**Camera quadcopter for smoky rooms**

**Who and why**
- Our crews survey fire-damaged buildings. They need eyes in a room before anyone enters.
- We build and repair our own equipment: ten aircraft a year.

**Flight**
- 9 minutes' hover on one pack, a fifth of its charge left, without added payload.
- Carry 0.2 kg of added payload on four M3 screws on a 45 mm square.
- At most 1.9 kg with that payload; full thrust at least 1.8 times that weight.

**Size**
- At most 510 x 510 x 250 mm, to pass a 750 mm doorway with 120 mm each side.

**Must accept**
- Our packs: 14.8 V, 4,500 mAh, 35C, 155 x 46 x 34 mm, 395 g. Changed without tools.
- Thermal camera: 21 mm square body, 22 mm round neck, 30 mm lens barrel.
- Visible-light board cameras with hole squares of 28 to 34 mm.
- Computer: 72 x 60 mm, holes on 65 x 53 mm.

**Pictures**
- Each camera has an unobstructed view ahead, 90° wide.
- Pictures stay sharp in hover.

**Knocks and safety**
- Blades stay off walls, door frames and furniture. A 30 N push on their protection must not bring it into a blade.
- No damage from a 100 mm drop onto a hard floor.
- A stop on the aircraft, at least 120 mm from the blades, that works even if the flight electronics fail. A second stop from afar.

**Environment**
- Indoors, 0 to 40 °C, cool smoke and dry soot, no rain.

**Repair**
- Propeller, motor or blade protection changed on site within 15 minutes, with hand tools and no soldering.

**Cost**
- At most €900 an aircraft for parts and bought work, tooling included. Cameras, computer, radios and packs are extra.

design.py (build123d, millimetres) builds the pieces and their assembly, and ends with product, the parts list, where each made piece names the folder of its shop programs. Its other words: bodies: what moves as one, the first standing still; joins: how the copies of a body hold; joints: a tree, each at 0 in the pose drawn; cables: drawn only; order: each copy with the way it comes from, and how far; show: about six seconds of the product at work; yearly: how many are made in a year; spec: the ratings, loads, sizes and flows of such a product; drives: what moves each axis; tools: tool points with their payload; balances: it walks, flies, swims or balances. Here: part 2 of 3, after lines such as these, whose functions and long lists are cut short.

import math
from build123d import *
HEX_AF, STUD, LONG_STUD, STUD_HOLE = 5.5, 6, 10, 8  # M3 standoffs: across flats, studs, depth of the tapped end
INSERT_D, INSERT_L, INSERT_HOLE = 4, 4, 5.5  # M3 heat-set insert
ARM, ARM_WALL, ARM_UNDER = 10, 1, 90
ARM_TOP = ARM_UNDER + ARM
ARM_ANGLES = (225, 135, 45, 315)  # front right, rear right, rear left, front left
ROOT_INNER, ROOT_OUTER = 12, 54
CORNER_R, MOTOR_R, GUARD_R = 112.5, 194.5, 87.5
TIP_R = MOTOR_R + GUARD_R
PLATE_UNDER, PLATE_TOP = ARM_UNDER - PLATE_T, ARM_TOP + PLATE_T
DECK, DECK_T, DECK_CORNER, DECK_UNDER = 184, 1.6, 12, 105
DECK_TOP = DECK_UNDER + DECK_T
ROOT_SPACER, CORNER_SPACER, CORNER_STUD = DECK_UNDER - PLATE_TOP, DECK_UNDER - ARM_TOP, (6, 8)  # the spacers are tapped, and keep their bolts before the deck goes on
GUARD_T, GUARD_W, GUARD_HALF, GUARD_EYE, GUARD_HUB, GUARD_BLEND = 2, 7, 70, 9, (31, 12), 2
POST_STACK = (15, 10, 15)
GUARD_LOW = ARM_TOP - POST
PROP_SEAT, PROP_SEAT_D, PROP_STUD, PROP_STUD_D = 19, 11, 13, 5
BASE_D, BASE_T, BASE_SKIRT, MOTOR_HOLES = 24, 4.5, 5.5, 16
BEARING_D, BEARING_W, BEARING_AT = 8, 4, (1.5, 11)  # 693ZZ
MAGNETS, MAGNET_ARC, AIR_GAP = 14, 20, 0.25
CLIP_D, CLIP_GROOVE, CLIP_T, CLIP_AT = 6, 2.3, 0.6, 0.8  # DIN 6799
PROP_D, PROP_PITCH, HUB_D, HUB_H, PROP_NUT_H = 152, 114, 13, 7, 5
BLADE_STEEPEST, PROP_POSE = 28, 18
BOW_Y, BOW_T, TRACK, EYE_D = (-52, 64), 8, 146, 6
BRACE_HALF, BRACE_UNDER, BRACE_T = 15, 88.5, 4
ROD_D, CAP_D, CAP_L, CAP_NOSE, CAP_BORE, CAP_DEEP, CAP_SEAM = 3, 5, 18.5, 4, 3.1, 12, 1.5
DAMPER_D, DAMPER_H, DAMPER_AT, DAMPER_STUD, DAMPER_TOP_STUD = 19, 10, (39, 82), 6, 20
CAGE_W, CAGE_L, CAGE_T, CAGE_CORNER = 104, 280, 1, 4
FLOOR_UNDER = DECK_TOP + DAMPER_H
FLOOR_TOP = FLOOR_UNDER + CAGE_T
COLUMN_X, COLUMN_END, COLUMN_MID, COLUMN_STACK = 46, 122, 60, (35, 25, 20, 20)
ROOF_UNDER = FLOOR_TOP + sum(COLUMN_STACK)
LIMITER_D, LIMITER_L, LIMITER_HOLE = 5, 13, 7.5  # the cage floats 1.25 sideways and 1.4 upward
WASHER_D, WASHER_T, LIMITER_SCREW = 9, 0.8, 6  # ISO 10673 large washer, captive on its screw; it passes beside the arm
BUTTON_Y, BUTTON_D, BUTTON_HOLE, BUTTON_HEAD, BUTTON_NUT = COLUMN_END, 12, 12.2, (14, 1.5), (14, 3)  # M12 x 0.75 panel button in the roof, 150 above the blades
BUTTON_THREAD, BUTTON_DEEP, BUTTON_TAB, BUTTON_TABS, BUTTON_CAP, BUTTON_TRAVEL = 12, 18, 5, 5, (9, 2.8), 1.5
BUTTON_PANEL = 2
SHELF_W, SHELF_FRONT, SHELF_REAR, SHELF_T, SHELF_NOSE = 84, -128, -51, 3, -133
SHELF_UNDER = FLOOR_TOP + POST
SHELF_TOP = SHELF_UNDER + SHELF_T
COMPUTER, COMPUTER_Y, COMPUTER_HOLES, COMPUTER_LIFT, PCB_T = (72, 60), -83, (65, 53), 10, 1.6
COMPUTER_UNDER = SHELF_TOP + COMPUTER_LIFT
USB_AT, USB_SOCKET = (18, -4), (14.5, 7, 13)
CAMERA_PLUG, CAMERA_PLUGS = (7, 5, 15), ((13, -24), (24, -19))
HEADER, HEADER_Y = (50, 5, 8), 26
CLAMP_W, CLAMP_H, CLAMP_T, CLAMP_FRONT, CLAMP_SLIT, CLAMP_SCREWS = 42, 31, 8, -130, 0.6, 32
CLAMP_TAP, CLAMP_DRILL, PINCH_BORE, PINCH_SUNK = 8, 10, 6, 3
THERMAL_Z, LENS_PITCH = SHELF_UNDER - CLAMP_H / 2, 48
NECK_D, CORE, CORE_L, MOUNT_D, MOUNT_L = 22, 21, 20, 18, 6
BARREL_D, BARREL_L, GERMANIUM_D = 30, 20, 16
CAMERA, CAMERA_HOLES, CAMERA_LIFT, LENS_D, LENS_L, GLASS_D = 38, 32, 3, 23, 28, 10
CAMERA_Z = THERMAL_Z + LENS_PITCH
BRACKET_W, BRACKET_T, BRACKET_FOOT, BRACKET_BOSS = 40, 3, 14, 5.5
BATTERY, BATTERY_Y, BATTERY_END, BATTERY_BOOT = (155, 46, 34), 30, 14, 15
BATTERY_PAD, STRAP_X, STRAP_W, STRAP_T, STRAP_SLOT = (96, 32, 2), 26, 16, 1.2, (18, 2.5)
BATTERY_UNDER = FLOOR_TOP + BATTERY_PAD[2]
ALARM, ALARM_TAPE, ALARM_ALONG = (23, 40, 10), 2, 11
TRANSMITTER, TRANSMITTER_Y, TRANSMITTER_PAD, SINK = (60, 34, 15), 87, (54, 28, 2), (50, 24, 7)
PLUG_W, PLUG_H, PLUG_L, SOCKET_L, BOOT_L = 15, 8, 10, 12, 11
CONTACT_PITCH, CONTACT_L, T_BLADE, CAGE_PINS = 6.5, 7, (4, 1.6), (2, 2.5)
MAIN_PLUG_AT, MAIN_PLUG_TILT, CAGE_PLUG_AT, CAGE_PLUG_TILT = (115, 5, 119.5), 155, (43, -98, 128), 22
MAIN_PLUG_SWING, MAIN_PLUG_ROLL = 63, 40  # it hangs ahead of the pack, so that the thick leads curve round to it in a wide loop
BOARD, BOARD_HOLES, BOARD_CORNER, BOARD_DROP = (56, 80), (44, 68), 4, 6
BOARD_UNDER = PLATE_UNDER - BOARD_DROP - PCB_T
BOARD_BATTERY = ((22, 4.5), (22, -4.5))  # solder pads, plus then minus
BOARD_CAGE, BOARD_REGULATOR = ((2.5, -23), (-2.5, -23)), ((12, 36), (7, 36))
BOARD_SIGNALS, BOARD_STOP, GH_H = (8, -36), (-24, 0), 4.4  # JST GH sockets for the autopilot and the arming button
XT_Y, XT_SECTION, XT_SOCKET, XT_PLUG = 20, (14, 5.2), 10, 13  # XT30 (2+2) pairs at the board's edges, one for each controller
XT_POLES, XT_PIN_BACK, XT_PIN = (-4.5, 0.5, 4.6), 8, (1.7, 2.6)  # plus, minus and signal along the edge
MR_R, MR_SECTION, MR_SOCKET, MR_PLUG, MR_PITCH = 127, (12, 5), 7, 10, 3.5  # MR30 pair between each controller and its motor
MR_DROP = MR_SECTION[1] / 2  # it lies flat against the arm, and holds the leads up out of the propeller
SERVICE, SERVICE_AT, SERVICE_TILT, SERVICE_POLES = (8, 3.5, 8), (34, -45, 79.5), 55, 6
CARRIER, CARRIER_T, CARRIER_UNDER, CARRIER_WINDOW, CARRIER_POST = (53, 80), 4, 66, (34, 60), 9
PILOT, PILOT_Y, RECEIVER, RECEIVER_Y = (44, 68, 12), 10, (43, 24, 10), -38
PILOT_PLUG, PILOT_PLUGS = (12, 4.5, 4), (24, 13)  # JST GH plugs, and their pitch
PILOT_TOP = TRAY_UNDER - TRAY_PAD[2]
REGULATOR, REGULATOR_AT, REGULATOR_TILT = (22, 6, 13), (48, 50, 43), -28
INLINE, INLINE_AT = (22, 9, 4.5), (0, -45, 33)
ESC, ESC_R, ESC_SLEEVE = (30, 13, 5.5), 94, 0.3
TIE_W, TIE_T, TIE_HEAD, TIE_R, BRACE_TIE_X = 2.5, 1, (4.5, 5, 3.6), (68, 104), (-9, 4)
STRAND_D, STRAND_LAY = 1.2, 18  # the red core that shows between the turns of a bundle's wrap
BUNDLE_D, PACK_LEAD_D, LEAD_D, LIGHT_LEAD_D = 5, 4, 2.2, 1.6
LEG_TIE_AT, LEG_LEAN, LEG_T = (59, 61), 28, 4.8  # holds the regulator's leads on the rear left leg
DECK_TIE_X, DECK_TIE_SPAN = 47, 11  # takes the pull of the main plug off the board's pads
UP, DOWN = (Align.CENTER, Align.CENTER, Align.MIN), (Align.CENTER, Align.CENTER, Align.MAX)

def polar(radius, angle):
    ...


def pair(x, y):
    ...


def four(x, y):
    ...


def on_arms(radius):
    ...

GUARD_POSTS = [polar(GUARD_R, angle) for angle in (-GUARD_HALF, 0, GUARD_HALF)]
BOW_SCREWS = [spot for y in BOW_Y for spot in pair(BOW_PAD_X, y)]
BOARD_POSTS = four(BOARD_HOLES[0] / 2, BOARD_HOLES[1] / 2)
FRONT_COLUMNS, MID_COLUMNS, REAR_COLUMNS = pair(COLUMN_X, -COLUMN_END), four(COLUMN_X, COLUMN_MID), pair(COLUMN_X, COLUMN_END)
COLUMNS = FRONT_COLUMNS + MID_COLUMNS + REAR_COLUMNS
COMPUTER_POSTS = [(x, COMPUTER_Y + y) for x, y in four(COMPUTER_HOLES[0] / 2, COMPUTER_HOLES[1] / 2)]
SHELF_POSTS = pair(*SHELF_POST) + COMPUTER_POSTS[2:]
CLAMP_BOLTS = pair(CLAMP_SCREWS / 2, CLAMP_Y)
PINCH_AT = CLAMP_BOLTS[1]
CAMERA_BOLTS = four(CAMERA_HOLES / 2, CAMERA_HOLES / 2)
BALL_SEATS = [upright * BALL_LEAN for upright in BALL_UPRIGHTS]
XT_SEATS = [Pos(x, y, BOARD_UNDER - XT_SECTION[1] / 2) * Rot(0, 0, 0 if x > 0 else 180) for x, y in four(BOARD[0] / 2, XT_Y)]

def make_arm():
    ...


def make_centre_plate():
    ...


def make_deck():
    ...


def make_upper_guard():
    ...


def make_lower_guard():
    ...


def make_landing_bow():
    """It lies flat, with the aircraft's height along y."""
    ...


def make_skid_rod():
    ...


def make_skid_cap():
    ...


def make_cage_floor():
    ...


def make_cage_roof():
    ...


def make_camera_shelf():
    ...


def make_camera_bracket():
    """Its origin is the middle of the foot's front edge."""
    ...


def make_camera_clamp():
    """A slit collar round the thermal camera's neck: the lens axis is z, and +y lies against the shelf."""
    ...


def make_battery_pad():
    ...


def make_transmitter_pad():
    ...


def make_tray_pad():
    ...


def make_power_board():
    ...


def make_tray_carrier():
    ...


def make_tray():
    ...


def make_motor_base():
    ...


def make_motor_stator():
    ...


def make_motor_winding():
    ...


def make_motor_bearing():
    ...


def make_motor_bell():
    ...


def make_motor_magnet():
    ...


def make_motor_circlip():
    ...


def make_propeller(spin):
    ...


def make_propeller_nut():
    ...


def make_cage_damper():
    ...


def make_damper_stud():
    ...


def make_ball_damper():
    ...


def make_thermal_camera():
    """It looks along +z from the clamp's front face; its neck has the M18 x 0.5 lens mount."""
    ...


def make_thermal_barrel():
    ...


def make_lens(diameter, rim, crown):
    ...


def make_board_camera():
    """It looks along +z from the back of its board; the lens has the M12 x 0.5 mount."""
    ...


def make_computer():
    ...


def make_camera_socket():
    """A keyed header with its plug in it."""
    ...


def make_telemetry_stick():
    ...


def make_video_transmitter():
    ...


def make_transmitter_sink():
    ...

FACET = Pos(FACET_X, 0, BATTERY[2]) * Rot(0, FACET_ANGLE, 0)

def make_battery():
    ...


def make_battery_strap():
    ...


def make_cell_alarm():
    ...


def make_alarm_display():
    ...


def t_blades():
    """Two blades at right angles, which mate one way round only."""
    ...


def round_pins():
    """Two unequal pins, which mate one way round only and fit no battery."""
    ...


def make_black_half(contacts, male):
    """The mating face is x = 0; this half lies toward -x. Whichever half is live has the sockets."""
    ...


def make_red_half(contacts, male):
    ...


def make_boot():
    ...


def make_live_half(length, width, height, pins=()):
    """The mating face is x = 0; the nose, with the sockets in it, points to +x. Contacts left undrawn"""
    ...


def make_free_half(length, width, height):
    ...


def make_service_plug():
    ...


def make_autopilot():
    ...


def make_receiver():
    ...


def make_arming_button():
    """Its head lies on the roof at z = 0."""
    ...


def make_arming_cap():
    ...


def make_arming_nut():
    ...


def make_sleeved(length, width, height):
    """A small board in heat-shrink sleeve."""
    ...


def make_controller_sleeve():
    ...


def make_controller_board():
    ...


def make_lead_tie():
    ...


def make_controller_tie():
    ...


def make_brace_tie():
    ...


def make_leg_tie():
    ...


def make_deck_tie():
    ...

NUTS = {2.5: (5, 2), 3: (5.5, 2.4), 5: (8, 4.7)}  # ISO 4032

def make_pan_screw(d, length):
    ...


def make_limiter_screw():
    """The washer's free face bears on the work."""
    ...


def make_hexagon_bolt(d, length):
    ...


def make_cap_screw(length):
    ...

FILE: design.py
def hexagon(across, length):
    """A hexagon with turned ends, standing on z = 0."""
    with BuildPart() as bar:
        Cylinder(0.59 * across, length, align=UP)
        chamfer(bar.edges().filter_by(GeomType.CIRCLE), 0.08 * across)
        with BuildSketch():
            RegularPolygon(across / 2, 6, major_radius=False)
        extrude(amount=length, mode=Mode.INTERSECT)
    return bar.part


def make_nut(d, collar=0):
    across, high = NUTS[d]
    with BuildPart() as nut:
        add(hexagon(across, high))
        if collar:  # ISO 10511
            with Locations((0, 0, high)):
                Cone(across / 2 - 0.15, across / 2 - 0.55, collar, align=UP)
        Hole(d / 2)
    return nut.part


def tapped_depth(length):
    return min(STUD_HOLE, length - 1.5)


def make_standoff(length, stud=0):
    """With a stud it points to -z; without, the standoff is tapped through."""
    with BuildPart() as standoff:
        add(hexagon(HEX_AF, length))
        if stud:
            Cylinder(3 / 2, stud, align=DOWN)
            chamfer(standoff.edges().sort_by(Axis.Z)[0], 0.3)
        with Locations((0, 0, length)):
            Hole(3 / 2, tapped_depth(length) if stud else length)
    return standoff.part


def make_ring(outside, bore, length):
    with BuildPart() as ring:
        Cylinder(outside / 2, length, align=UP)
        Hole(bore / 2)
    return ring.part


def make_insert():
    with BuildPart() as insert:
        Cylinder(INSERT_D / 2, INSERT_L, align=DOWN)
        Hole(3 / 2)
    return insert.part


# ---------------------------------------------------------------- where every copy sits

OVER = Rot(180, 0, 0)
FORWARD = Rot(90, 0, 0)  # a piece's +z looks along the cameras


def at(spots, z, turn=Location()):
    return [Pos(x, y, z) * turn for x, y in spots]


ARMS = [Rot(0, 0, angle) for angle in ARM_ANGLES]
HUBS = [arm * Pos(MOTOR_R, 0, 0) for arm in ARMS]
MOTORS = [hub * Pos(0, 0, ARM_UNDER) * OVER for hub in HUBS]
PROPELLERS = at(on_arms(MOTOR_R), ARM_UNDER - PROP_SEAT - HUB_H / 2, Rot(0, 0, PROP_POSE))
CAMERA_AT = Pos(0, SHELF_NOSE - CAMERA_LIFT, CAMERA_Z) * FORWARD
THERMAL_AT = Pos(0, CLAMP_FRONT, THERMAL_Z) * FORWARD
CLAMP_AT = Pos(0, CLAMP_FRONT + CLAMP_T, THERMAL_Z) * FORWARD
BATTERY_AT = Pos(0, BATTERY_Y, BATTERY_UNDER)
ALARM_AT = BATTERY_AT * FACET * Pos(ALARM_ALONG, 0, 0)
MAIN_PLUG = Pos(MAIN_PLUG_AT) * Rot(0, 0, MAIN_PLUG_SWING) * Rot(0, MAIN_PLUG_TILT, 0) * Rot(MAIN_PLUG_ROLL, 0, 0)
CAGE_PLUG = Pos(CAGE_PLUG_AT) * Rot(0, CAGE_PLUG_TILT, 0) * Rot(90, 0, 0)
REGULATOR_PLACE = Pos(REGULATOR_AT) * Rot(0, REGULATOR_TILT, 0)
LEG_TIE = Pos(LEG_TIE_AT[0], BOW_Y[1], LEG_TIE_AT[1]) * Rot(0, -90 - LEG_LEAN, 0)
BUTTON_AT = Pos(0, BUTTON_Y, ROOF_UNDER + CAGE_T)
SERVICE_PLACE = Pos(SERVICE_AT) * Rot(0, SERVICE_TILT, 0)
COMPUTER_AT = Pos(0, COMPUTER_Y, COMPUTER_UNDER)
TRANSMITTER_AT = Pos(0, TRANSMITTER_Y, ROOF_UNDER - TRANSMITTER_PAD[2])


def on_each_arm(radii, z, turn=Location()):
    return [arm * Pos(r, 0, z) * turn for arm in ARMS for r in radii]


def on_each_guard(spots, z, turn=Location()):
    return [hub * place for hub in HUBS for place in at(spots, z, turn)]


def column(spots, level):
    return at(spots, FLOOR_TOP + sum(COLUMN_STACK[:level]), Rot(0, 0, 25 * level))


def posts(level):
    """One storey of the guards' side posts, then of the shelf's posts."""
    rise, turn = sum(POST_STACK[:level]), Rot(0, 0, 25 * level)
    return on_each_guard(GUARD_POSTS[::2], GUARD_LOW + rise, turn) + at(SHELF_POSTS, FLOOR_TOP + rise, turn)


DARK_COLUMNS = MID_COLUMNS + REAR_COLUMNS
PLACES = {
    "Centre plate": [Pos(0, 0, PLATE_UNDER), Pos(0, 0, ARM_TOP)],
    "Arm": on_each_arm([0], ARM_UNDER + ARM / 2),
    "Inner root bolt": on_each_arm([ROOT_INNER], PLATE_UNDER, OVER),
    "Outer root bolt": on_each_arm([ROOT_OUTER], PLATE_UNDER, OVER),
    "Root nut": on_each_arm([ROOT_INNER], PLATE_TOP) + on_each_arm([ROOT_OUTER], DECK_TOP),
    "Root spacer": on_each_arm([ROOT_OUTER], PLATE_TOP),
    "Corner spacer": on_each_arm([CORNER_R], ARM_TOP),
    "Corner bolt": on_each_arm([CORNER_R], ARM_UNDER, OVER),
    "Corner stud": on_each_arm([CORNER_R], DECK_TOP + CORNER_STUD[0], OVER),
    "Motor base": MOTORS,
    "Motor stator": MOTORS,
    "Motor winding": MOTORS,
    "Motor bearing": [motor * Pos(0, 0, z) for motor in MOTORS for z in BEARING_AT],
    "Motor bell": MOTORS,
    "Motor magnet": [motor * Rot(0, 0, k * 360 / MAGNETS) for motor in MOTORS for k in range(MAGNETS)],
    "Motor circlip": [motor * Pos(0, 0, CLIP_AT) for motor in MOTORS],
    "Motor screw": on_each_guard(pair(MOTOR_HOLES / 2, 0), ARM_TOP + GUARD_T),
    "Propeller CCW": PROPELLERS[0::2],
    "Propeller CW": PROPELLERS[1::2],
    "Propeller nut": [motor * Pos(0, 0, PROP_SEAT + HUB_H) for motor in MOTORS],
    "Upper guard": on_each_guard([(0, 0)], ARM_TOP),
    "Lower guard": on_each_guard([(0, 0)], GUARD_LOW - GUARD_T),
    "Tip post": on_each_arm([TIP_R], GUARD_LOW),
    "Tip screw": on_each_arm([TIP_R], ARM_TOP + GUARD_T),
    "Post foot": posts(0),
    "Post middle": posts(1),
    "Post head": posts(2),
    "Guard screw": on_each_guard(GUARD_POSTS[::2], ARM_TOP + GUARD_T) + on_each_guard(GUARD_POSTS, GUARD_LOW - GUARD_T, OVER),
    "Controller sleeve": on_each_arm([ESC_R], ARM_UNDER - ESC[2] / 2),
    "Controller board": on_each_arm([ESC_R], ARM_UNDER - ESC[2] / 2),
    "Controller socket": XT_SEATS,
    "Controller plug": XT_SEATS,
    "Phase socket": on_each_arm([MR_R], ARM_UNDER - MR_DROP),
    "Phase plug": on_each_arm([MR_R], ARM_UNDER - MR_DROP),
    "Black lead tie": on_each_arm(TIE_R[:1], ARM_UNDER)[:2],
    "White lead tie": on_each_arm(TIE_R[:1], ARM_UNDER)[2:],
    "Black controller tie": on_each_arm(TIE_R[1:], ARM_UNDER)[:2],
    "White controller tie": on_each_arm(TIE_R[1:], ARM_UNDER)[2:],
    "Brace tie": at([(x, BOW_Y[0]) for x in BRACE_TIE_X], BRACE_UNDER),
    "Landing bow": at([(0, y + BOW_T / 2) for y in BOW_Y], 0, FORWARD),
    "Bow insert": at(BOW_SCREWS, DECK_UNDER),
    "Bow screw": at(BOW_SCREWS, DECK_TOP),
    "Skid rod": at(pair(TRACK / 2, sum(BOW_Y) / 2), EYE_D / 2, FORWARD),
    "Skid cap": at(pair(TRACK / 2, BOW_Y[0] - BOW_T / 2 - CAP_SEAM), EYE_D / 2, FORWARD) + at(pair(TRACK / 2, BOW_Y[1] + BOW_T / 2 + CAP_SEAM), EYE_D / 2, FORWARD * OVER),
    "Board standoff": at(BOARD_POSTS, PLATE_UNDER, OVER),
    "Board nut": at(BOARD_POSTS, ARM_UNDER),
    "Carrier screw": at(BOARD_POSTS, CARRIER_UNDER + CARRIER_T, OVER),
    "Ball damper": BALL_SEATS,
    "Cage damper": at(four(*DAMPER_AT), DECK_TOP),
    "Damper stud": at(four(*DAMPER_AT), FLOOR_UNDER),
    "Damper nut": at(four(*DAMPER_AT), DECK_UNDER, OVER) + at(four(*DAMPER_AT), FLOOR_TOP),
    "Bright standoff 35": column(FRONT_COLUMNS, 0),
    "Bright standoff 25": column(FRONT_COLUMNS, 1),
    "Bright standoff 20": column(FRONT_COLUMNS, 2) + column(FRONT_COLUMNS, 3),
    "Black standoff 35": column(DARK_COLUMNS, 0),
    "Black standoff 25": column(DARK_COLUMNS, 1),
    "Black standoff 20": column(DARK_COLUMNS, 2) + column(DARK_COLUMNS, 3),
    "Column nut": at(FRONT_COLUMNS + REAR_COLUMNS, FLOOR_UNDER, OVER),
    "Limiter": at(MID_COLUMNS, FLOOR_UNDER - LIMITER_L),
    "Limiter screw": at(MID_COLUMNS, FLOOR_UNDER - LIMITER_L, OVER),
    "Roof screw": at(COLUMNS, ROOF_UNDER + CAGE_T),
    "Post screw": at(SHELF_POSTS, FLOOR_UNDER, OVER),
    "Shelf screw": at(SHELF_POSTS[:2], SHELF_TOP),
    "Clamp screw": at(CLAMP_BOLTS, SHELF_TOP + BRACKET_T),
    "Camera bolt": [CAMERA_AT * place for place in at(CAMERA_BOLTS[:2], PCB_T)],
    "Camera screw": [CAMERA_AT * place for place in at(CAMERA_BOLTS[2:], PCB_T)],
    "Camera nut": [CAMERA_AT * place for place in at(CAMERA_BOLTS, -CAMERA_LIFT - BRACKET_T, OVER)],
    "Front computer standoff": at(COMPUTER_POSTS[:2], SHELF_TOP),
    "Rear computer standoff": at(COMPUTER_POSTS[2:], SHELF_TOP),
    "Computer nut": at(COMPUTER_POSTS[:2], SHELF_UNDER, OVER),
    "Computer screw": at(COMPUTER_POSTS, COMPUTER_UNDER + PCB_T),
    "Camera socket": [COMPUTER_AT * place for place in at(CAMERA_PLUGS, PCB_T)],
    "Battery strap": at(pair(STRAP_X, BATTERY_Y), FLOOR_UNDER),
}


def placed(name, piece):
    return [place * piece for place in PLACES[name]]


if __name__ == "__main__":
    assembly = Compound(children=[
        *placed("Centre plate", make_centre_plate()),  # Centre plate
        *placed("Arm", make_arm()),  # Arm
        *placed("Inner root bolt", make_cap_screw(20)),  # Inner root bolt
        *placed("Outer root bolt", make_cap_screw(25)),  # Outer root bolt
        *placed("Root nut", make_nut(3, collar=1.6)),  # Root nut
        *placed("Root spacer", make_standoff(ROOT_SPACER)),  # Root spacer
        *placed("Corner spacer", make_standoff(CORNER_SPACER)),  # Corner spacer
        Pos(0, 0, DECK_UNDER) * make_deck(),  # Deck-1
        *placed("Corner bolt", make_pan_screw(3, 20)),  # Corner bolt
        *placed("Corner stud", make_standoff(*CORNER_STUD)),  # Corner stud
        *placed("Motor base", make_motor_base()),  # Motor base
        *placed("Motor stator", make_motor_stator()),  # Motor stator
        *placed("Motor winding", make_motor_winding()),  # Motor winding
        *placed("Motor bearing", make_motor_bearing()),  # Motor bearing
        *placed("Motor bell", make_motor_bell()),  # Motor bell
        *placed("Motor magnet", make_motor_magnet()),  # Motor magnet
        *placed("Motor circlip", make_motor_circlip()),  # Motor circlip
        *placed("Motor screw", make_cap_screw(16)),  # Motor screw
        *placed("Propeller CCW", make_propeller(1)),  # Propeller CCW
        *placed("Propeller CW", make_propeller(-1)),  # Propeller CW
        *placed("Propeller nut", make_propeller_nut()),  # Propeller nut
        *placed("Upper guard", make_upper_guard()),  # Upper guard
        *placed("Lower guard", make_lower_guard()),  # Lower guard
        *placed("Tip post", make_standoff(ARM_UNDER - GUARD_LOW)),  # Tip post
        *placed("Tip screw", make_pan_screw(3, 16)),  # Tip screw
        *placed("Post foot", make_standoff(POST_STACK[0])),  # Post foot
        *placed("Post middle", make_standoff(POST_STACK[1], STUD)),  # Post middle
        *placed("Post head", make_standoff(POST_STACK[2], STUD)),  # Post head
        *placed("Guard screw", make_pan_screw(3, 8)),  # Guard screw
        *placed("Controller sleeve", make_controller_sleeve()),  # Controller sleeve
        *placed("Controller board", make_controller_board()),  # Controller board
        *placed("Phase socket", make_live_half(MR_SOCKET, *MR_SECTION)),  # Phase socket
        *placed("Phase plug", make_free_half(MR_PLUG, *MR_SECTION)),  # Phase plug
        *placed("Black lead tie", make_lead_tie()),  # Black lead tie
        *placed("White lead tie", make_lead_tie()),  # White lead tie
        *placed("Black controller tie", make_controller_tie()),  # Black controller tie
        *placed("White controller tie", make_controller_tie()),  # White controller tie
        *placed("Landing bow", make_landing_bow()),  # Landing bow
        *placed("Bow insert", make_insert()),  # Bow insert
        *placed("Bow screw", make_cap_screw(6)),  # Bow screw
        *placed("Skid rod", make_skid_rod()),  # Skid rod
        *placed("Skid cap", make_skid_cap()),  # Skid cap
        *placed("Brace tie", make_brace_tie()),  # Brace tie
        LEG_TIE * make_leg_tie(),  # Leg tie-1
        Pos(DECK_TIE_X, 0, DECK_UNDER) * make_deck_tie(),  # Deck tie-1
        *placed("Board standoff", make_standoff(BOARD_DROP, STUD)),  # Board standoff
        *placed("Board nut", make_nut(3)),  # Board nut
        Pos(0, 0, BOARD_UNDER + PCB_T) * OVER * make_power_board(),  # Power board-1
        *placed("Controller socket", make_live_half(XT_SOCKET, *XT_SECTION, pins=XT_POLES[:2])),  # Controller socket
        *placed("Controller plug", make_free_half(XT_PLUG, *XT_SECTION)),  # Controller plug
        SERVICE_PLACE * make_service_plug(),  # Service plug-1
        Location() * make_tray_carrier(),  # Tray carrier-1
        *placed("Carrier screw", make_cap_screw(16)),  # Carrier screw
        *placed("Ball damper", make_ball_damper()),  # Ball damper
        Location() * make_tray(),  # Tray-1
        Pos(0, 0, PILOT_TOP) * make_tray_pad(),  # Tray pad-1
        Pos(0, PILOT_Y, PILOT_TOP) * make_autopilot(),  # Autopilot-1
        Pos(0, RECEIVER_Y, PILOT_TOP) * make_receiver(),  # Receiver-1
        REGULATOR_PLACE * make_sleeved(*REGULATOR),  # Regulator-1
        Pos(INLINE_AT) * make_sleeved(*INLINE),  # Signal inverter-1
        *placed("Cage damper", make_cage_damper()),  # Cage damper
        *placed("Damper stud", make_damper_stud()),  # Damper stud
        *placed("Damper nut", make_nut(5)),  # Damper nut
        Pos(0, 0, FLOOR_UNDER) * make_cage_floor(),  # Cage floor-1
        *placed("Bright standoff 35", make_standoff(COLUMN_STACK[0], STUD)),  # Bright standoff 35
        *placed("Bright standoff 25", make_standoff(COLUMN_STACK[1], STUD)),  # Bright standoff 25
        *placed("Bright standoff 20", make_standoff(COLUMN_STACK[2], STUD)),  # Bright standoff 20
        *placed("Black standoff 35", make_standoff(COLUMN_STACK[0], STUD)),  # Black standoff 35
        *placed("Black standoff 25", make_standoff(COLUMN_STACK[1], STUD)),  # Black standoff 25
        *placed("Black standoff 20", make_standoff(COLUMN_STACK[2], STUD)),  # Black standoff 20
        *placed("Column nut", make_nut(3)),  # Column nut
        *placed("Limiter", make_ring(LIMITER_D, 3, LIMITER_L)),  # Limiter
        *placed("Limiter screw", make_limiter_screw()),  # Limiter screw
        Pos(0, 0, ROOF_UNDER) * make_cage_roof(),  # Cage roof-1
        *placed("Roof screw", make_pan_screw(3, 8)),  # Roof screw
        BUTTON_AT * make_arming_button(),  # Arming button-1
        BUTTON_AT * make_arming_cap(),  # Arming cap-1
        Pos(0, BUTTON_Y, ROOF_UNDER + BUTTON_PANEL) * make_arming_nut(),  # Arming nut-1
        *placed("Post screw", make_cap_screw(8)),  # Post screw
        Pos(0, 0, SHELF_UNDER) * make_camera_shelf(),  # Camera shelf-1
        *placed("Shelf screw", make_pan_screw(3, 10)),  # Shelf screw
        Pos(0, SHELF_NOSE, SHELF_TOP) * make_camera_bracket(),  # Camera bracket-1
        CLAMP_AT * make_camera_clamp(),  # Camera clamp-1
        *placed("Clamp screw", make_cap_screw(12)),  # Clamp screw
        Pos(*PINCH_AT, SHELF_UNDER - CLAMP_H + PINCH_SUNK) * OVER * make_cap_screw(20),  # Pinch screw-1
        THERMAL_AT * make_thermal_camera(),  # Thermal camera-1
        THERMAL_AT * make_thermal_barrel(),  # Thermal barrel-1
        THERMAL_AT * Pos(0, 0, BARREL_L - 5) * make_lens(GERMANIUM_D, 2, 2.5),  # Germanium lens-1
        CAMERA_AT * make_board_camera(),  # Board camera-1
        CAMERA_AT * Pos(0, 0, PCB_T + LENS_L - 4) * make_lens(GLASS_D, 2, 1.2),  # Camera lens-1
        *placed("Camera screw", make_pan_screw(2.5, 10)),  # Camera screw
        *placed("Camera bolt", make_hexagon_bolt(2.5, 10)),  # Camera bolt
        *placed("Camera nut", make_nut(2.5)),  # Camera nut
        *placed("Front computer standoff", make_standoff(COMPUTER_LIFT, STUD)),  # Front computer standoff
        *placed("Rear computer standoff", make_standoff(COMPUTER_LIFT, LONG_STUD)),  # Rear computer standoff
        *placed("Computer nut", make_nut(3)),  # Computer nut
        COMPUTER_AT * make_computer(),  # Computer-1
        *placed("Camera socket", make_camera_socket()),  # Camera socket
        *placed("Computer screw", make_pan_screw(3, 8)),  # Computer screw
        COMPUTER_AT * Pos(*USB_AT, PCB_T + USB_SOCKET[2]) * make_telemetry_stick(),  # Telemetry stick-1
        TRANSMITTER_AT * make_transmitter_pad(),  # Transmitter pad-1
        TRANSMITTER_AT * make_video_transmitter(),  # Video transmitter-1
        TRANSMITTER_AT * Pos(0, 0, -TRANSMITTER[2]) * make_transmitter_sink(),  # Transmitter sink-1
        Pos(0, BATTERY_Y, FLOOR_TOP) * make_battery_pad(),  # Battery pad-1
        BATTERY_AT * make_battery(),  # Battery-1
        *placed("Battery strap", make_battery_strap()),  # Battery strap
        ALARM_AT * make_cell_alarm(),  # Cell alarm-1
        ALARM_AT * make_alarm_display(),  # Alarm display-1
        MAIN_PLUG * make_black_half(t_blades(), male=False),  # Main socket-1
        MAIN_PLUG * make_red_half(t_blades(), male=True),  # Main plug-1
        MAIN_PLUG * make_boot(),  # Main boot-1
        CAGE_PLUG * make_black_half(round_pins(), male=True),  # Cage plug-1
        CAGE_PLUG * make_red_half(round_pins(), male=False),  # Cage socket-1
        CAGE_PLUG * make_boot(),  # Cage boot-1
    ])


# ---------------------------------------------------------------- the product

def every(name, *part):
    """The copies of a piece, or a slice of them."""
    return [f"{name}-{k + 1}" for k in range(len(PLACES[name]))][slice(*part) if part else slice(None)]


def share(name, k, among=4):
    """The copies of a piece that belong to the k-th arm."""
    each = len(PLACES[name]) // among
    return every(name, k * each, (k + 1) * each)


def made(name, material, finish):
    return {name: {"folder": name.lower().replace(" ", "_"), "material": material, "finish": finish}}


def thread(male, d, pitch, start, end, x=0, y=0):
    return {"male": male, "d": d, "pitch": pitch, "from": [x, y, start], "to": [x, y, end]}


def standoff(length, stud, material, finish):
    density = {"nylon": 1.14, "aluminium": 2.7}[material]
    ends = [thread(True, 3, 0.5, 0, -stud), thread(False, 3, 0.5, length, length - tapped_depth(length))] if stud else [thread(False, 3, 0.5, 0, length / 2), thread(False, 3, 0.5, length, length / 2)]
    name = f"male-female hexagon standoff M3 x {length} + {stud}" if stud else f"hexagon standoff M3 x {length}, female-female"
    return {"bought": f"{name}, 5.5 across flats, {material}", "material": material, "finish": finish, "grams": round(0.024 * length * density, 2), "threads": ends}


def spacer(length, finish):
    """Tapped through, for a bolt that passes it."""
    return {**standoff(length, 0, "aluminium", finish), "threads": [thread(False, 3, 0.5, 0, length)]}


def nylon(size, grams):
    return {"bought": size, "material": "nylon", "finish": "#e8e2d0 plastic", "grams": grams}


def unit(name, material, finish, grams, **more):
    return {"bought": name, "material": material, "finish": finish, "grams": grams, **more}


def tie(finish):
    return unit("cable tie 2.5 x 100, nylon, 80 N", "pa66", finish, 0.2, flexible=True)


MOTOR = "brushless outrunner motor 2207, 1960 KV, 14.8 V, 30 A, 12 teeth, 14 magnets, shaft M5"
CONTROLLER = "brushless speed controller 30 A, 7 to 25 V, with current sensor and adjustable current limit, sleeved"
THERMAL_LENS = "germanium lens 4.9 mm in a barrel, M18 x 0.5"
VISIBLE = "board camera 38 x 38, M12 wide-angle lens, USB, 5 V 1 W"
COMPUTER_UNIT = "single-board computer 72 x 60 with heat sink, 5 V 5 W"
VIDEO = "video transmitter 5.8 GHz 25 mW with heat sink and aerial, 5 V 2 W"
ALARM_UNIT = "cell alarm with display and buzzers, 3.7 to 25 V 0.1 W"
MAIN_PAIR, CAGE_PAIR = "polarised T connector pair, 2 poles, 60 A, 100 A peak, with boot", "polarised connector pair, 2 round poles, 10 A, with boot"
XT_PAIR, MR_PAIR = "keyed connector pair XT30 (2+2), board socket and cable plug, 15 A, 30 A peak", "keyed connector pair MR30, 3 poles, 15 A, 30 A peak"
DAMPER_UNIT = "silicone vibration damper 19 x 10, bonded nylon studs M5 x 6 and M5 x 20"
BUTTON_UNIT = "panel push button 12 mm, latching, flush, 2 A"
BLACK, PALE, BRIGHT, PLUG_RED, BOOT_GREY = "black plastic", "#ddd3b0 plastic", "aluminium", "#b02838 plastic", "#a8a8a8 plastic"

PIECES = {
    **made("Arm", "aluminium 6063-T6", "aluminium"),
    **made("Centre plate", "FR4", BLACK),
    **made("Deck", "FR4", PALE),
    **made("Upper guard", "FR4", PALE),
    **made("Lower guard", "FR4", PALE),
    **made("Landing bow", "PA6", BLACK),
    **made("Skid rod", "aluminium 7075-T6", "aluminium"),
    **made("Skid cap", "aluminium 6061-T6", "black anodised"),
    **made("Cage floor", "aluminium 6061-T6", "dark grey anodised"),
    **made("Cage roof", "aluminium 6061-T6", "dark grey anodised"),
    **made("Camera shelf", "PA12", "#3a3340 plastic"),
    **made("Camera bracket", "PA12", "#3a3340 plastic"),
    **made("Camera clamp", "aluminium 6061-T6", "aluminium"),
    **made("Tray carrier", "PA12", BLACK),
    **made("Tray", "PA12", BLACK),
    **made("Battery pad", "rubber EPDM", "black rubber"),
    **made("Tray pad", "foam", "black foam"),
    **made("Transmitter pad", "foam", "black foam"),
    **made("Power board", "FR4", "#15181a plastic"),
    "Motor base": unit(MOTOR, "aluminium 7075", "black anodised", 4.6, threads=[thread(False, 3, 0.5, 0, BASE_T, *polar(MOTOR_HOLES / 2, 90 * k)) for k in range(4)]),
    "Motor stator": unit(MOTOR, "electrical steel", "grey steel", 7),
    "Motor winding": unit(MOTOR, "copper", "copper", 5.6),
    "Motor bearing": unit(MOTOR, "bearing steel", "steel", 0.8),
    "Motor bell": unit(MOTOR, "aluminium and steel", "black anodised", 9.5, threads=[thread(True, 5, 0.8, PROP_SEAT, PROP_SEAT + PROP_STUD)]),
    "Motor magnet": unit(MOTOR, "neodymium alloy", "nickel", 0.37),
    "Motor circlip": unit(MOTOR, "spring steel", "blackened steel", 0.1),
    "Propeller CCW": unit("propeller 6 x 4.5 inch, two blades, anticlockwise, bore 5", "PA6-GF30", "#d8202c plastic", 4.5),
    "Propeller CW": unit("propeller 6 x 4.5 inch, two blades, clockwise, bore 5", "PA6-GF30", "#d8202c plastic", 4.5),
    "Propeller nut": unit("flanged lock nut M5, low, aluminium", "aluminium 7075", "black anodised", 0.6, threads=[thread(False, 5, 0.8, 0, PROP_NUT_H)]),
    "Controller sleeve": unit(CONTROLLER, "PVC", "#b8bcbc plastic", 0.5),
    "Controller board": unit(CONTROLLER, "FR4", "#1c2a24 plastic", 6),
    "Controller socket": unit(XT_PAIR, "PA6", BLACK, 1.5),
    "Controller plug": unit(XT_PAIR, "PA6", BLACK, 1.3),
    "Phase socket": unit(MR_PAIR, "PA6", BLACK, 1.2),
    "Phase plug": unit(MR_PAIR, "PA6", BLACK, 1.2),
    "Service plug": unit("keyed connector, 6 poles, 1.25 pitch, 1 A", "PA66", "#d8c8bc plastic", 0.2),
    "Cage damper": unit(DAMPER_UNIT, "silicone", "#c8283c rubber", 4, threads=[thread(True, 5, 0.8, 0, -DAMPER_STUD)]),
    "Damper stud": unit(DAMPER_UNIT, "nylon", "#b8b4ac plastic", 0.6, threads=[thread(True, 5, 0.8, 0, DAMPER_TOP_STUD)]),
    "Ball damper": unit("silicone ball damper 10 x 8 with two pull tails, for 5.5 mm holes", "silicone", "#12a8bc rubber", 0.7),
    "Thermal camera": unit("thermal camera core 640 x 512, USB, 5 V 1 W", "aluminium", "black anodised", 18, threads=[thread(False, MOUNT_D, 0.5, 0, -CLAMP_T)]),
    "Thermal barrel": unit(THERMAL_LENS, "aluminium", "black anodised", 22, threads=[thread(True, MOUNT_D, 0.5, 0, -MOUNT_L)]),
    "Germanium lens": unit(THERMAL_LENS, "germanium", "#56666a plastic", 3.5),
    "Board camera": unit(VISIBLE, "FR4", BLACK, 22),
    "Camera lens": unit(VISIBLE, "glass", "#0c2430 plastic", 0.5),
    "Computer": unit(COMPUTER_UNIT, "FR4", "#182420 plastic", 41),

    "Camera socket": unit(COMPUTER_UNIT, "PA66", "#d8c8bc plastic", 0.5),
    "Telemetry stick": unit("USB telemetry radio stick 2.4 GHz, 5 V 0.5 W", "ABS", "#0e3452 plastic", 6),
    "Video transmitter": unit(VIDEO, "aluminium", "black anodised", 37),
    "Transmitter sink": unit(VIDEO, "aluminium", BRIGHT, 11),
    "Autopilot": unit("autopilot with gyroscopes, accelerometers, compass and barometer, 5 V 1.5 W", "ABS", "#e4e6e6 plastic", 33),
    "Receiver": unit("radio control receiver 2.4 GHz with two whip aerials, 5 V 0.5 W", "ABS", BLACK, 12),
    "Arming button": unit(BUTTON_UNIT, "stainless steel 304", "blackened steel", 5, threads=[thread(True, BUTTON_D, 0.75, 0, -BUTTON_THREAD)]),
    "Arming cap": unit(BUTTON_UNIT, "stainless steel 304", "red paint", 0.8),
    "Arming nut": unit(BUTTON_UNIT, "nickel brass", "nickel", 1.1, threads=[thread(False, BUTTON_D, 0.75, -BUTTON_PANEL, -BUTTON_PANEL - BUTTON_NUT[1])]),
    "Regulator": unit("in-line step-down regulator, 7 to 25 V in, 5 V 3 A out, sleeved", "FR4", "#0f5c94 plastic", 6),
    "Signal inverter": unit("in-line receiver signal inverter, 5 V, sleeved", "FR4", "#0f78b4 plastic", 1.5),
    "Battery": unit("lithium polymer battery pack 4S 14.8 V 4500 mAh 35C, flight pack with balance lead", "wrapped pouch cells", "#101c22 plastic", 395),
    "Battery strap": unit("hook-and-loop battery strap 16 x 250", "webbing", "black fabric", 3, flexible=True),
    "Cell alarm": unit(ALARM_UNIT, "ABS", "#d8d4c8 plastic", 8),
    "Alarm display": unit(ALARM_UNIT, "PC", BLACK, 1),
    "Main socket": unit(MAIN_PAIR, "PA6", BLACK, 2.5),
    "Main plug": unit(MAIN_PAIR, "PA6", PLUG_RED, 2.5),
    "Main boot": unit(MAIN_PAIR, "TPE", BOOT_GREY, 1),
    "Cage plug": unit(CAGE_PAIR, "PA6", BLACK, 2),
    "Cage socket": unit(CAGE_PAIR, "PA6", PLUG_RED, 2),
    "Cage boot": unit(CAGE_PAIR, "TPE", BOOT_GREY, 1),
    "Black lead tie": tie(BLACK),
    "White lead tie": tie("white plastic"),
    "Black controller tie": tie(BLACK),
    "White controller tie": tie("white plastic"),
    "Brace tie": tie("white plastic"),
    "Leg tie": tie(BLACK),
    "Deck tie": tie(BLACK),
    "Corner stud": {**standoff(*CORNER_STUD, "aluminium", BRIGHT), "threads": [thread(False, 3, 0.5, CORNER_STUD[0], CORNER_STUD[0] - tapped_depth(CORNER_STUD[0]))]},  # its stud stands free
    "Tip post": standoff(ARM_UNDER - GUARD_LOW, 0, "aluminium", BRIGHT),
    "Post foot": standoff(POST_STACK[0], 0, "nylon", BLACK),
    "Post middle": standoff(POST_STACK[1], STUD, "nylon", BLACK),
    "Post head": standoff(POST_STACK[2], STUD, "nylon", BLACK),
    **{f"Bright standoff {length}": standoff(length, STUD, "aluminium", BRIGHT) for length in COLUMN_STACK},
    **{f"Black standoff {length}": standoff(length, STUD, "nylon", BLACK) for length in COLUMN_STACK},
    "Limiter": {**standoff(LIMITER_L, 0, "aluminium", "black anodised"), "bought": f"round standoff M3 x {LIMITER_L}, female-female, {LIMITER_D} across, knurled aluminium", "grams": 0.45},
    "Board standoff": standoff(BOARD_DROP, STUD, "aluminium", "black anodised"),
    "Front computer standoff": standoff(COMPUTER_LIFT, STUD, "nylon", BLACK),
    "Rear computer standoff": standoff(COMPUTER_LIFT, LONG_STUD, "nylon", BLACK),
    "Root spacer": spacer(ROOT_SPACER, "black anodised"),
    "Corner spacer": spacer(CORNER_SPACER, "black anodised"),
    "Inner root bolt": {"bought": "ISO4762 M3x20"},
    "Outer root bolt": {"bought": "ISO4762 M3x25"},
    "Root nut": {"bought": "ISO10511 M3"},
    "Corner bolt": {"bought": "ISO7045 M3x20"},
    "Motor screw": {"bought": "ISO4762 M3x16", "finish": "zinc steel"},
    "Tip screw": {"bought": "ISO7045 M3x16"},
    "Bow insert": {"bought": "INSERT M3x4"},
    "Bow screw": {"bought": "ISO4762 M3x6"},
    "Carrier screw": {"bought": "ISO4762 M3x16"},
    "Column nut": {"bought": "ISO4032 M3"},
    "Limiter screw": unit("pan head screw M3 x 6 with captive washer 9 x 0.8, ISO 10644, zinc steel", "mild steel", "zinc steel", 1, threads=[thread(True, 3, 0.5, 0, WASHER_T - LIMITER_SCREW)]),
    "Roof screw": {"bought": "ISO7045 M3x8"},
    "Post screw": {"bought": "ISO4762 M3x8"},
    "Shelf screw": {"bought": "ISO7045 M3x10"},
    "Clamp screw": {"bought": "ISO4762 M3x12"},
    "Pinch screw": {"bought": "ISO4762 M3x20"},
    "Guard screw": nylon("ISO7045 M3x8", 0.12),
    "Damper nut": nylon("ISO4032 M5", 0.2),
    "Camera screw": nylon("ISO7045 M2.5x10", 0.1),
    "Camera bolt": nylon("ISO4017 M2.5x10", 0.1),
    "Camera nut": nylon("ISO4032 M2.5", 0.04),
    "Board nut": {"bought": "ISO4032 M3"},
    "Computer nut": nylon("ISO4032 M3", 0.05),
    "Computer screw": nylon("ISO7045 M3x8", 0.12),
}

ROTORS = ("front right rotor", "rear right rotor", "rear left rotor", "front left rotor")
PROPELLER_OF = ("Propeller CCW-1", "Propeller CW-1", "Propeller CCW-2", "Propeller CW-2")
TURNING, STANDING = ("Motor bell", "Motor magnet", "Motor circlip"), ("Motor base", "Motor stator", "Motor winding", "Motor bearing")
LEAD_TIES, CONTROLLER_TIES = every("Black lead tie") + every("White lead tie"), every("Black controller tie") + every("White controller tie")
SIDE_POSTS = 2 * len(ARMS)


def of_motor(names, k):
    return [copy for name in names for copy in share(name, k)]


FRONT_STACKS = [[f"Column nut-{k}", f"Bright standoff 35-{k}", f"Bright standoff 25-{k}", f"Bright standoff 20-{k}", f"Bright standoff 20-{k + 2}", f"Roof screw-{k}"] for k in (1, 2)]
METAL_THREADS = [
    *[(screw, f"Motor base-{k // 2 + 1}") for k, screw in enumerate(every("Motor screw"))],
    *[both for screw, seat in (("Tip screw", "Tip post"), ("Corner bolt", "Corner stud"), ("Bow screw", "Bow insert"), ("Limiter screw", "Limiter"),
                               ("Carrier screw", "Board standoff"), ("Board nut", "Board standoff")) for both in zip(every(screw), every(seat))],
    *[(screw, "Camera clamp-1") for screw in (*every("Clamp screw"), "Pinch screw-1")],
    *[both for stack in FRONT_STACKS for both in zip(stack, stack[1:])],
]

JOINS = [
    *[[*both, "glue"] for both in METAL_THREADS],  # medium threadlocker, which a key undoes
    *[[insert, f"Landing bow-{k // 2 + 1}", "press"] for k, insert in enumerate(every("Bow insert"))],  # knurled, and melted in with an iron
    *[[rod, bow, "glue"] for rod in every("Skid rod") for bow in every("Landing bow")],
    *[[cap, f"Skid rod-{k % 2 + 1}", "glue"] for k, cap in enumerate(every("Skid cap"))],
    *[[sleeve, arm, "glue"] for sleeve, arm in zip(every("Controller sleeve"), every("Arm"))],  # double-sided tape
    *[[socket, arm, "glue"] for socket, arm in zip(every("Phase socket"), every("Arm"))],  # epoxy on roughened faces; the motor's plug stays free to be pulled
    *[[strap, arm, "tie"] for ties in (LEAD_TIES, CONTROLLER_TIES) for strap, arm in zip(ties, every("Arm"))],
    *[[strap, "Landing bow-1", "tie"] for strap in every("Brace tie")],
    ["Leg tie-1", "Landing bow-2", "tie"],
    ["Deck tie-1", "Deck-1", "tie"],
    *[[damper, seat, "snap"] for damper in every("Ball damper") for seat in ("Tray carrier-1", "Tray-1")],
    *[["Tray pad-1", other, "glue"] for other in ("Tray-1", "Autopilot-1", "Receiver-1")],
    *[[socket, "Power board-1", "solder"] for socket in every("Controller socket")],
    *[["Transmitter pad-1", other, "glue"] for other in ("Cage roof-1", "Video transmitter-1")],
    ["Battery pad-1", "Cage floor-1", "glue"],
    *[[strap, "Battery-1", "tie"] for strap in every("Battery strap")],  # closed by hook and loop, and opened for each change of pack
    ["Cell alarm-1", "Battery-1", "glue"],  # hook-and-loop tape, which peels off
    ["Camera clamp-1", "Thermal camera-1", "clamp"],
    ["Camera lens-1", "Board camera-1", "glue"],
    ["Alarm display-1", "Cell alarm-1", "glue"],  # soldered in by its maker
    ["Telemetry stick-1", "Computer-1", "press"],  # held by the USB socket's springs
]

ABOVE, BELOW, AHEAD, BEHIND, LEFT, RIGHT = [0, 0, 1], [0, 0, -1], [0, -1, 0], [0, 1, 0], [1, 0, 0], [-1, 0, 0]


def put(copies, way=None, travel=30):
    copies = [copies] if isinstance(copies, str) else copies
    return {"put": copies, "from": list(way), "travel": travel} if way else {"put": copies}


def tied(copies):
    return {"put": copies, "in_place": "tied"}


def bolted(bolts, nuts):
    """Each bolt is pushed up from below and held, while the other hand runs its nut or tapped spacer on."""
    return [step for bolt, nut in zip(bolts, nuts) for step in (put(bolt, BELOW), put(nut, ABOVE))]


def seat_axis(k):
    return tuple(Plane(BALL_SEATS[k]).z_dir)


ORDER = [
    put("Centre plate-1"), *bolted(every("Board standoff"), every("Board nut")),
    put(every("Arm"), ABOVE), put("Centre plate-2", ABOVE),
    *bolted(every("Inner root bolt"), every("Root nut", 4)), *bolted(every("Outer root bolt"), every("Root spacer")), *bolted(every("Corner bolt"), every("Corner spacer")),
    *[put(share("Controller sleeve", k) + share("Controller board", k), BELOW) for k in range(4)], tied(LEAD_TIES + CONTROLLER_TIES),
    put("Deck-1", ABOVE), put(every("Root nut", 4, 8), ABOVE), put(every("Corner stud"), ABOVE),
    # The board comes with its three soldered leads, of which the pack's and the cage's pass up with their plugs through the plates' slots while the deck is still open
    {"group": "power board", "steps": [put("Power board-1"), put(every("Controller socket"), BELOW)]},
    put("@power board", BELOW), put("Tray carrier-1", BELOW), put(every("Carrier screw"), BELOW), tied(["Deck tie-1"]),
    put(every("Controller plug")[0::2], RIGHT, 20), put(every("Controller plug")[1::2], LEFT, 20),
    put(every("Upper guard"), ABOVE), put(every("Tip post"), BELOW), put(every("Tip screw"), ABOVE),
    *[put(of_motor(STANDING + TURNING, k), BELOW, 40) for k in range(4)], put(every("Motor screw"), ABOVE),
    *[put(share("Phase socket", k) + share("Phase plug", k), BELOW) for k in range(4)],
    put(every("Post head", SIDE_POSTS), BELOW), put(every("Guard screw", SIDE_POSTS), ABOVE), put(every("Post middle", SIDE_POSTS), BELOW), put(every("Post foot", SIDE_POSTS), BELOW),
    put(every("Lower guard"), BELOW), put(every("Guard screw", SIDE_POSTS, None), BELOW),
    *[put(share("Cage damper", k) + share("Damper stud", k), ABOVE) for k in range(4)], put(every("Damper nut", 4), BELOW),
    {"group": "cage floor", "steps": [
        put("Cage floor-1"), put("Battery pad-1", ABOVE),
        put(every("Bright standoff 35") + every("Black standoff 35"), ABOVE), put(every("Column nut"), BELOW), put(every("Limiter"), BELOW),
        put(every("Post foot", SIDE_POSTS, None), ABOVE), put(every("Post screw"), BELOW), put(every("Post middle", SIDE_POSTS, None), ABOVE), put(every("Post head", SIDE_POSTS, None), ABOVE)]},
    put("@cage floor", ABOVE), put(every("Damper nut", 4, 8), ABOVE), put(every("Limiter screw"), BELOW),
    {"group": "landing gear", "steps": [
        put(every("Landing bow")), put(every("Bow insert"), ABOVE), put(every("Skid rod"), AHEAD, 150), put(every("Skid cap", 2), AHEAD), put(every("Skid cap", 2, 4), BEHIND)]},
    {"put": ["@landing gear"], "path": [[0, 0, -3], [0, -5, 0], [0, 0, -70]]},  # it rises a little ahead of its place, past the carrier's knuckles
    put(every("Bow screw"), ABOVE, 60), tied(every("Brace tie")),
    # Each damper is drawn into the bare tray by its tail, and its flange checked, before the pad goes on
    {"group": "tray", "steps": [
        put("Tray-1"), *[put(damper, seat_axis(k), 15) for k, damper in enumerate(every("Ball damper"))],
        put("Tray pad-1", BELOW), put("Autopilot-1", BELOW), put("Receiver-1", BELOW)]},
    # The four upper tails are fed through the carrier's open seats as the tray rises, and then pulled one by one along their axes
    put("@tray", BELOW, 70), put("Signal inverter-1", BELOW, 40), put("Regulator-1", BELOW, 50), put("Service plug-1", BELOW, 60), tied(["Leg tie-1"]),
    {"group": "cameras", "steps": [
        put("Camera shelf-1"), put("Camera clamp-1", BELOW), put("Camera bracket-1", ABOVE), put(every("Clamp screw"), ABOVE, 60),
        put("Thermal camera-1", BEHIND, 80), put("Pinch screw-1", BELOW), put(["Thermal barrel-1", "Germanium lens-1"], AHEAD),
        put(["Board camera-1", "Camera lens-1"], AHEAD), put(every("Camera screw") + every("Camera bolt"), AHEAD, 45), put(every("Camera nut"), BEHIND),
        put(every("Front computer standoff"), ABOVE), put(every("Computer nut"), BELOW)]},
    put("@cameras", ABOVE, 60), put(every("Shelf screw"), ABOVE, 60), put(every("Rear computer standoff"), ABOVE, 60),
    put(["Computer-1", *every("Camera socket")], ABOVE, 50), put(every("Computer screw"), ABOVE, 50),
    put(every("Bright standoff 25") + every("Black standoff 25"), ABOVE, 70),
    put(every("Bright standoff 20", 2) + every("Black standoff 20", 6), ABOVE, 50), put(every("Bright standoff 20", 2, 4) + every("Black standoff 20", 6, 12), ABOVE),
    {"group": "roof", "steps": [
        put("Cage roof-1"), put(["Arming button-1", "Arming cap-1"], ABOVE), put("Arming nut-1", BELOW), put("Transmitter pad-1", BELOW), put(["Video transmitter-1", "Transmitter sink-1"], BELOW)]},
    put("@roof", ABOVE, 40), put(every("Roof screw"), ABOVE), put("Telemetry stick-1", ABOVE, 50),
    put(list(PROPELLER_OF), BELOW), put(every("Propeller nut"), BELOW),
    put("Battery-1", LEFT, 180), tied(every("Battery strap")), put(["Cell alarm-1", "Alarm display-1"], ABOVE, 70),
    *[put([f"{line} plug-1", f"{line} socket-1", f"{line} boot-1"], LEFT, 60) for line in ("Cage", "Main")],
]

RED, DARK, YELLOW, GREEN, WRAP, ORANGE = "#d0202c rubber", "black rubber", "#d8cc30 rubber", "#2c8c48 rubber", "#586068 plastic", "#c87828 rubber"
BOARD_TOP = BOARD_UNDER + PCB_T
HEADER_TOP = COMPUTER_UNDER + PCB_T + HEADER[2]


def lead(d, finish, *points):
    """A cable through these points, heading at each from the one before to the one after."""
    points = [Vector(p) for p in points]
    ways = [((p - a).normalized() + (b - p).normalized()) for a, p, b in zip(points, points[1:], points[2:])]
    ways = [points[1] - points[0], *ways, points[-1] - points[-2]]
    return {"d": d, "finish": finish, "through": [["frame", [round(v, 2) for v in p], [round(v, 3) for v in way.normalized()]] for p, way in zip(points, ways)]}


def spot(place, *point):
    return (place * Pos(*point)).position


def shifted(points, by):
    return [Vector(p) + Vector(by) for p in points]


def pilot_plug(side, row):
    return side * PILOT_PLUGS[0] / 2, PILOT_Y + row * PILOT_PLUGS[1], PILOT_TOP - PILOT[2] - PILOT_PLUG[2]


def header(x):
    return x, COMPUTER_Y + HEADER_Y, HEADER_TOP


def wrapped(d, *points):
    """A bundle in spiral wrap, and the red core that winds round it."""
    run = Edge.make_spline(list(points))
    yield lead(d, WRAP, *[run @ (i / 20) for i in range(21)])
    steps, across, strand = round(6 * run.length / STRAND_LAY), Vector(1, 1, 1), []
    for i in range(steps + 1):
        along = run % (i / steps)
        across = (across - along * across.dot(along)).normalized()
        u, v = polar((d - STRAND_D / 2) / 2 * min(i / 3, (steps - i) / 3, 1), 60 * i)
        strand.append(run @ (i / steps) + across * u + along.cross(across) * v)
    yield lead(STRAND_D, RED, *strand)


def phases(arm):
    """Three leads from the controller to its socket; from the plug they twist through a knot, up the side of the arm and in through the motor's base."""
    run = Edge.make_spline([(143, 0.5, 84.5), (147, 4, 83.5), (154, 7.6, 89.5), (166, 7.6, 94.5), (177, 9, 91)])
    steps, twist, level = 7, 75, ARM_UNDER - MR_DROP
    for k in range(3):
        pole, fan = MR_PITCH * (1 - k), Vector(1.3, 1.3, 0) * (1 - k)
        yield lead(1.8, DARK, *[spot(arm, *p) for p in ((ESC_R + ESC[0] / 2, pole, 86), (CORNER_R + 1, pole, 86.5), (MR_R - MR_SOCKET, pole, level))])
        strand = [run @ (i / steps) + Vector(0, *polar(1.1, 120 * k + twist * i)) for i in range(steps + 1)]
        yield lead(1.8, DARK, *[spot(arm, *p) for p in ((MR_R + MR_PLUG, pole, level), *strand, Vector(MOTOR_R - 11, 10, 88) + fan, Vector(MOTOR_R - 5.7, 5.7, 85.6) + fan)])


def controller_feeds(seat):
    """Plus, minus and signal from the plug, in a slack loop and through the tie to the controller."""
    sx, sy = (math.copysign(1, v) for v in tuple(seat.position)[:2])

    def beside(r, side, z):
        return sx * (r + side) / math.sqrt(2), sy * (r - side) / math.sqrt(2), z

    for pole, lane, d, finish in zip(XT_POLES, (-2.4, 0, 2.2), (LEAD_D, LEAD_D, 1.2), (RED, DARK, "white rubber")):
        lane *= sx * sy
        loop = [(sx * x, sy * (y + lane), z) for x, y, z in ((54, 23, 73), (54, 27, 66), (46, 31, 63), (38, 34, 67), (36, 36, 75))]
        yield lead(d, finish, spot(seat, XT_PLUG, pole, 0), spot(seat, XT_PLUG + 6, 0.8 * pole, -0.6), *loop, beside(57, -lane, 83.5), beside(TIE_R[0] - 4, -lane, 88.2), beside(TIE_R[0], -lane, 88.7), beside(ESC_R - ESC[0] / 2, -lane, 87.4))


def stop_leads():
    """From the button's tabs down the right side of the cage and through the deck's side window."""
    for side, finish in ((1, RED), (-1, DARK)):
        tab, mouth = spot(BUTTON_AT, 0, side * BUTTON_TABS / 2, -BUTTON_DEEP - BUTTON_TAB), Vector(-BOARD[0] / 2, BOARD_STOP[1], BOARD_UNDER - GH_H / 2)
        yield lead(1.2, finish, tab, tab - Vector(0, 0, 5), *shifted([(-10, 116, 180), (-34, 92, 166), (-53, 72, 146), (-58, 62, 124), (-60, 52, 112), (-62, 36, 106), (-60, 14, 94), (-49, 2, 81), (-38, 0, 78.2), mouth], (0, 0.6 * side, 0.3 * side)))


def battery_leads():
    end = BATTERY[0] / 2 + BATTERY_BOOT
    for z, side, out, back, finish in ((139.2, 1, 28.5, 11, RED), (134.8, -1, 18, 15, DARK)):
        root, pole = Vector(end, BATTERY_Y, z), side * CONTACT_PITCH / 2
        loop = Edge.make_bezier(root, root + Vector(1, 0.3, 0.1) * out, spot(MAIN_PLUG, -PLUG_L - back, 0, pole), spot(MAIN_PLUG, -PLUG_L, 0, pole))
        yield lead(PACK_LEAD_D, finish, *[loop @ (i / 16) for i in range(17)])
    for (x, y), side, finish in zip(BOARD_BATTERY, (1, -1), (RED, DARK)):
        tied_at = DECK_TIE_X, side * PACK_LEAD_D / 2, DECK_TOP + PACK_LEAD_D / 2
        slack = [(95 - 1.4 * side, -27 + 1.8 * side, 108.8), (80 + 0.6 * side, -28 + 2.2 * side, 109.5), (69 + 1.9 * side, -18 + 1.2 * side, 109.5), (60 + 1.5 * side, -4 + 1.7 * side, 109)]
        yield lead(PACK_LEAD_D, finish, *[spot(MAIN_PLUG, SOCKET_L + BOOT_L + run, 2 * side, 0) for run in (0, 2)], *slack, tied_at, (34, 0.7 * y, 108.7), (x + 3, y, 103.5), (x, y, 94), (x, y, BOARD_TOP))
    yield lead(1.6, DARK, (end - 5, BATTERY_Y - 4, 143), (100, 22, 145), (111, 24, 145), (108, 34, 148), (95, 46, 153), (88, 58, 160), (76, 59, 158), spot(ALARM_AT, 0, ALARM[1] / 2, 7))
    yield lead(1.6, RED, (end - 5, BATTERY_Y - 7, 141), (100, 18, 143), (113, 22, 143), (110, 35, 146), (96, 48, 151), (88, 61, 157), (73, 61, 157), spot(ALARM_AT, -3, ALARM[1] / 2, 7))


def cage_leads():
    for (x, y), side, finish in zip(BOARD_CAGE, (1, -1), (RED, DARK)):
        apart = (1.1 * side, 0, 0)
        yield lead(2, finish, (x, y, BOARD_TOP), (x, y, 98), (x + 5, y - side, 108), (24, -22 - 1.2 * side, 112.5), (48, -27 - 1.2 * side, 110), *shifted([(64, -48, 109), (71, -72, 110), (72, -92, 114)], apart),
                   spot(CAGE_PLUG, SOCKET_L + BOOT_L, 1.1 * side, 0))
        yield lead(2, finish, spot(CAGE_PLUG, -PLUG_L, 0, -2 * side), *shifted([(24, -93, 135), (20, -76, 136), (22, -54, 138), (34, -42, 146), (45, -42, 160), (43, -44, 178), (31, -49, 190), (22, -55, 187), header(21)], apart))
        yield lead(1.8, finish, spot(CAGE_PLUG, -PLUG_L, -2, -3 * side), *shifted([(22, -96, 127), (4, -93, 121.5), (-28, -96, 120.5), (-47, -107, 120), (-53, -123, 120), (-43, -134, 120), (-24, -134, 120.5), (-16, -120, 123), (-17, -109, 132),
                                                                                 (-CORE / 2, -106, 138)], (0, 0, side)))
    side_of_transmitter = TRANSMITTER[0] / 2
    yield lead(2.6, RED, header(13), (15, -60, 194), (24, -64, 203), (32, -54, 199), (35, -36, 190), (33, 0, 186), (32, 45, 183), (37, 78, 186), (39, 91, 198), (side_of_transmitter, 95, 206))
    yield lead(2.6, DARK, header(8), (12, -52, 189), (25, -38, 186), (37, -20, 179), (44, 10, 169), (46, 38, 163), (38, 70, 172), (37, 96, 190), (36, 100, 202), (side_of_transmitter, 100, 208))
    yield lead(1.6, DARK, header(2), (4, -52, 188), (14, -25, 183), (26, 25, 176), (30, 62, 176), (29, 84, 184), (28, 90, ROOF_UNDER - TRANSMITTER_PAD[2] - TRANSMITTER[2]))


def camera_leads():
    first, second = ((x, COMPUTER_Y + y, COMPUTER_UNDER + PCB_T + CAMERA_PLUG[2]) for x, y in CAMERA_PLUGS)
    for side, finish in ((1, YELLOW), (-1, GREEN)):
        apart = (0.5 * side, -0.5 * side, 0)
        yield lead(1.2, finish, *shifted([spot(CAMERA_AT, 0, 2, -5), (4, -125, 195), (12, -122, 203), (19, -119, 203), (19, -115, 197), (14, -109, 193), first], apart))
        yield lead(1.2, finish, *shifted([spot(THERMAL_AT, 0, 0, -CLAMP_T - CORE_L - 3.5), (1, -92, 146), (3, -90, 156), (7, -97, 164), (11, -110, 164.5), (14, -117, 171), (18, -115, 183), (21, -108, 192), (23.5, -103, 192), second], apart))
    yield lead(1.2, YELLOW, spot(CAMERA_AT, 0, -CAMERA_HOLES / 2, PCB_T + 3), (-4, -143, 170), (-11, -139, 165), (-21, -136, 163), (-24.5, -132, 157), (-24, -120, 150), (-18, -112, 147), (-CORE / 2, -110, 146))
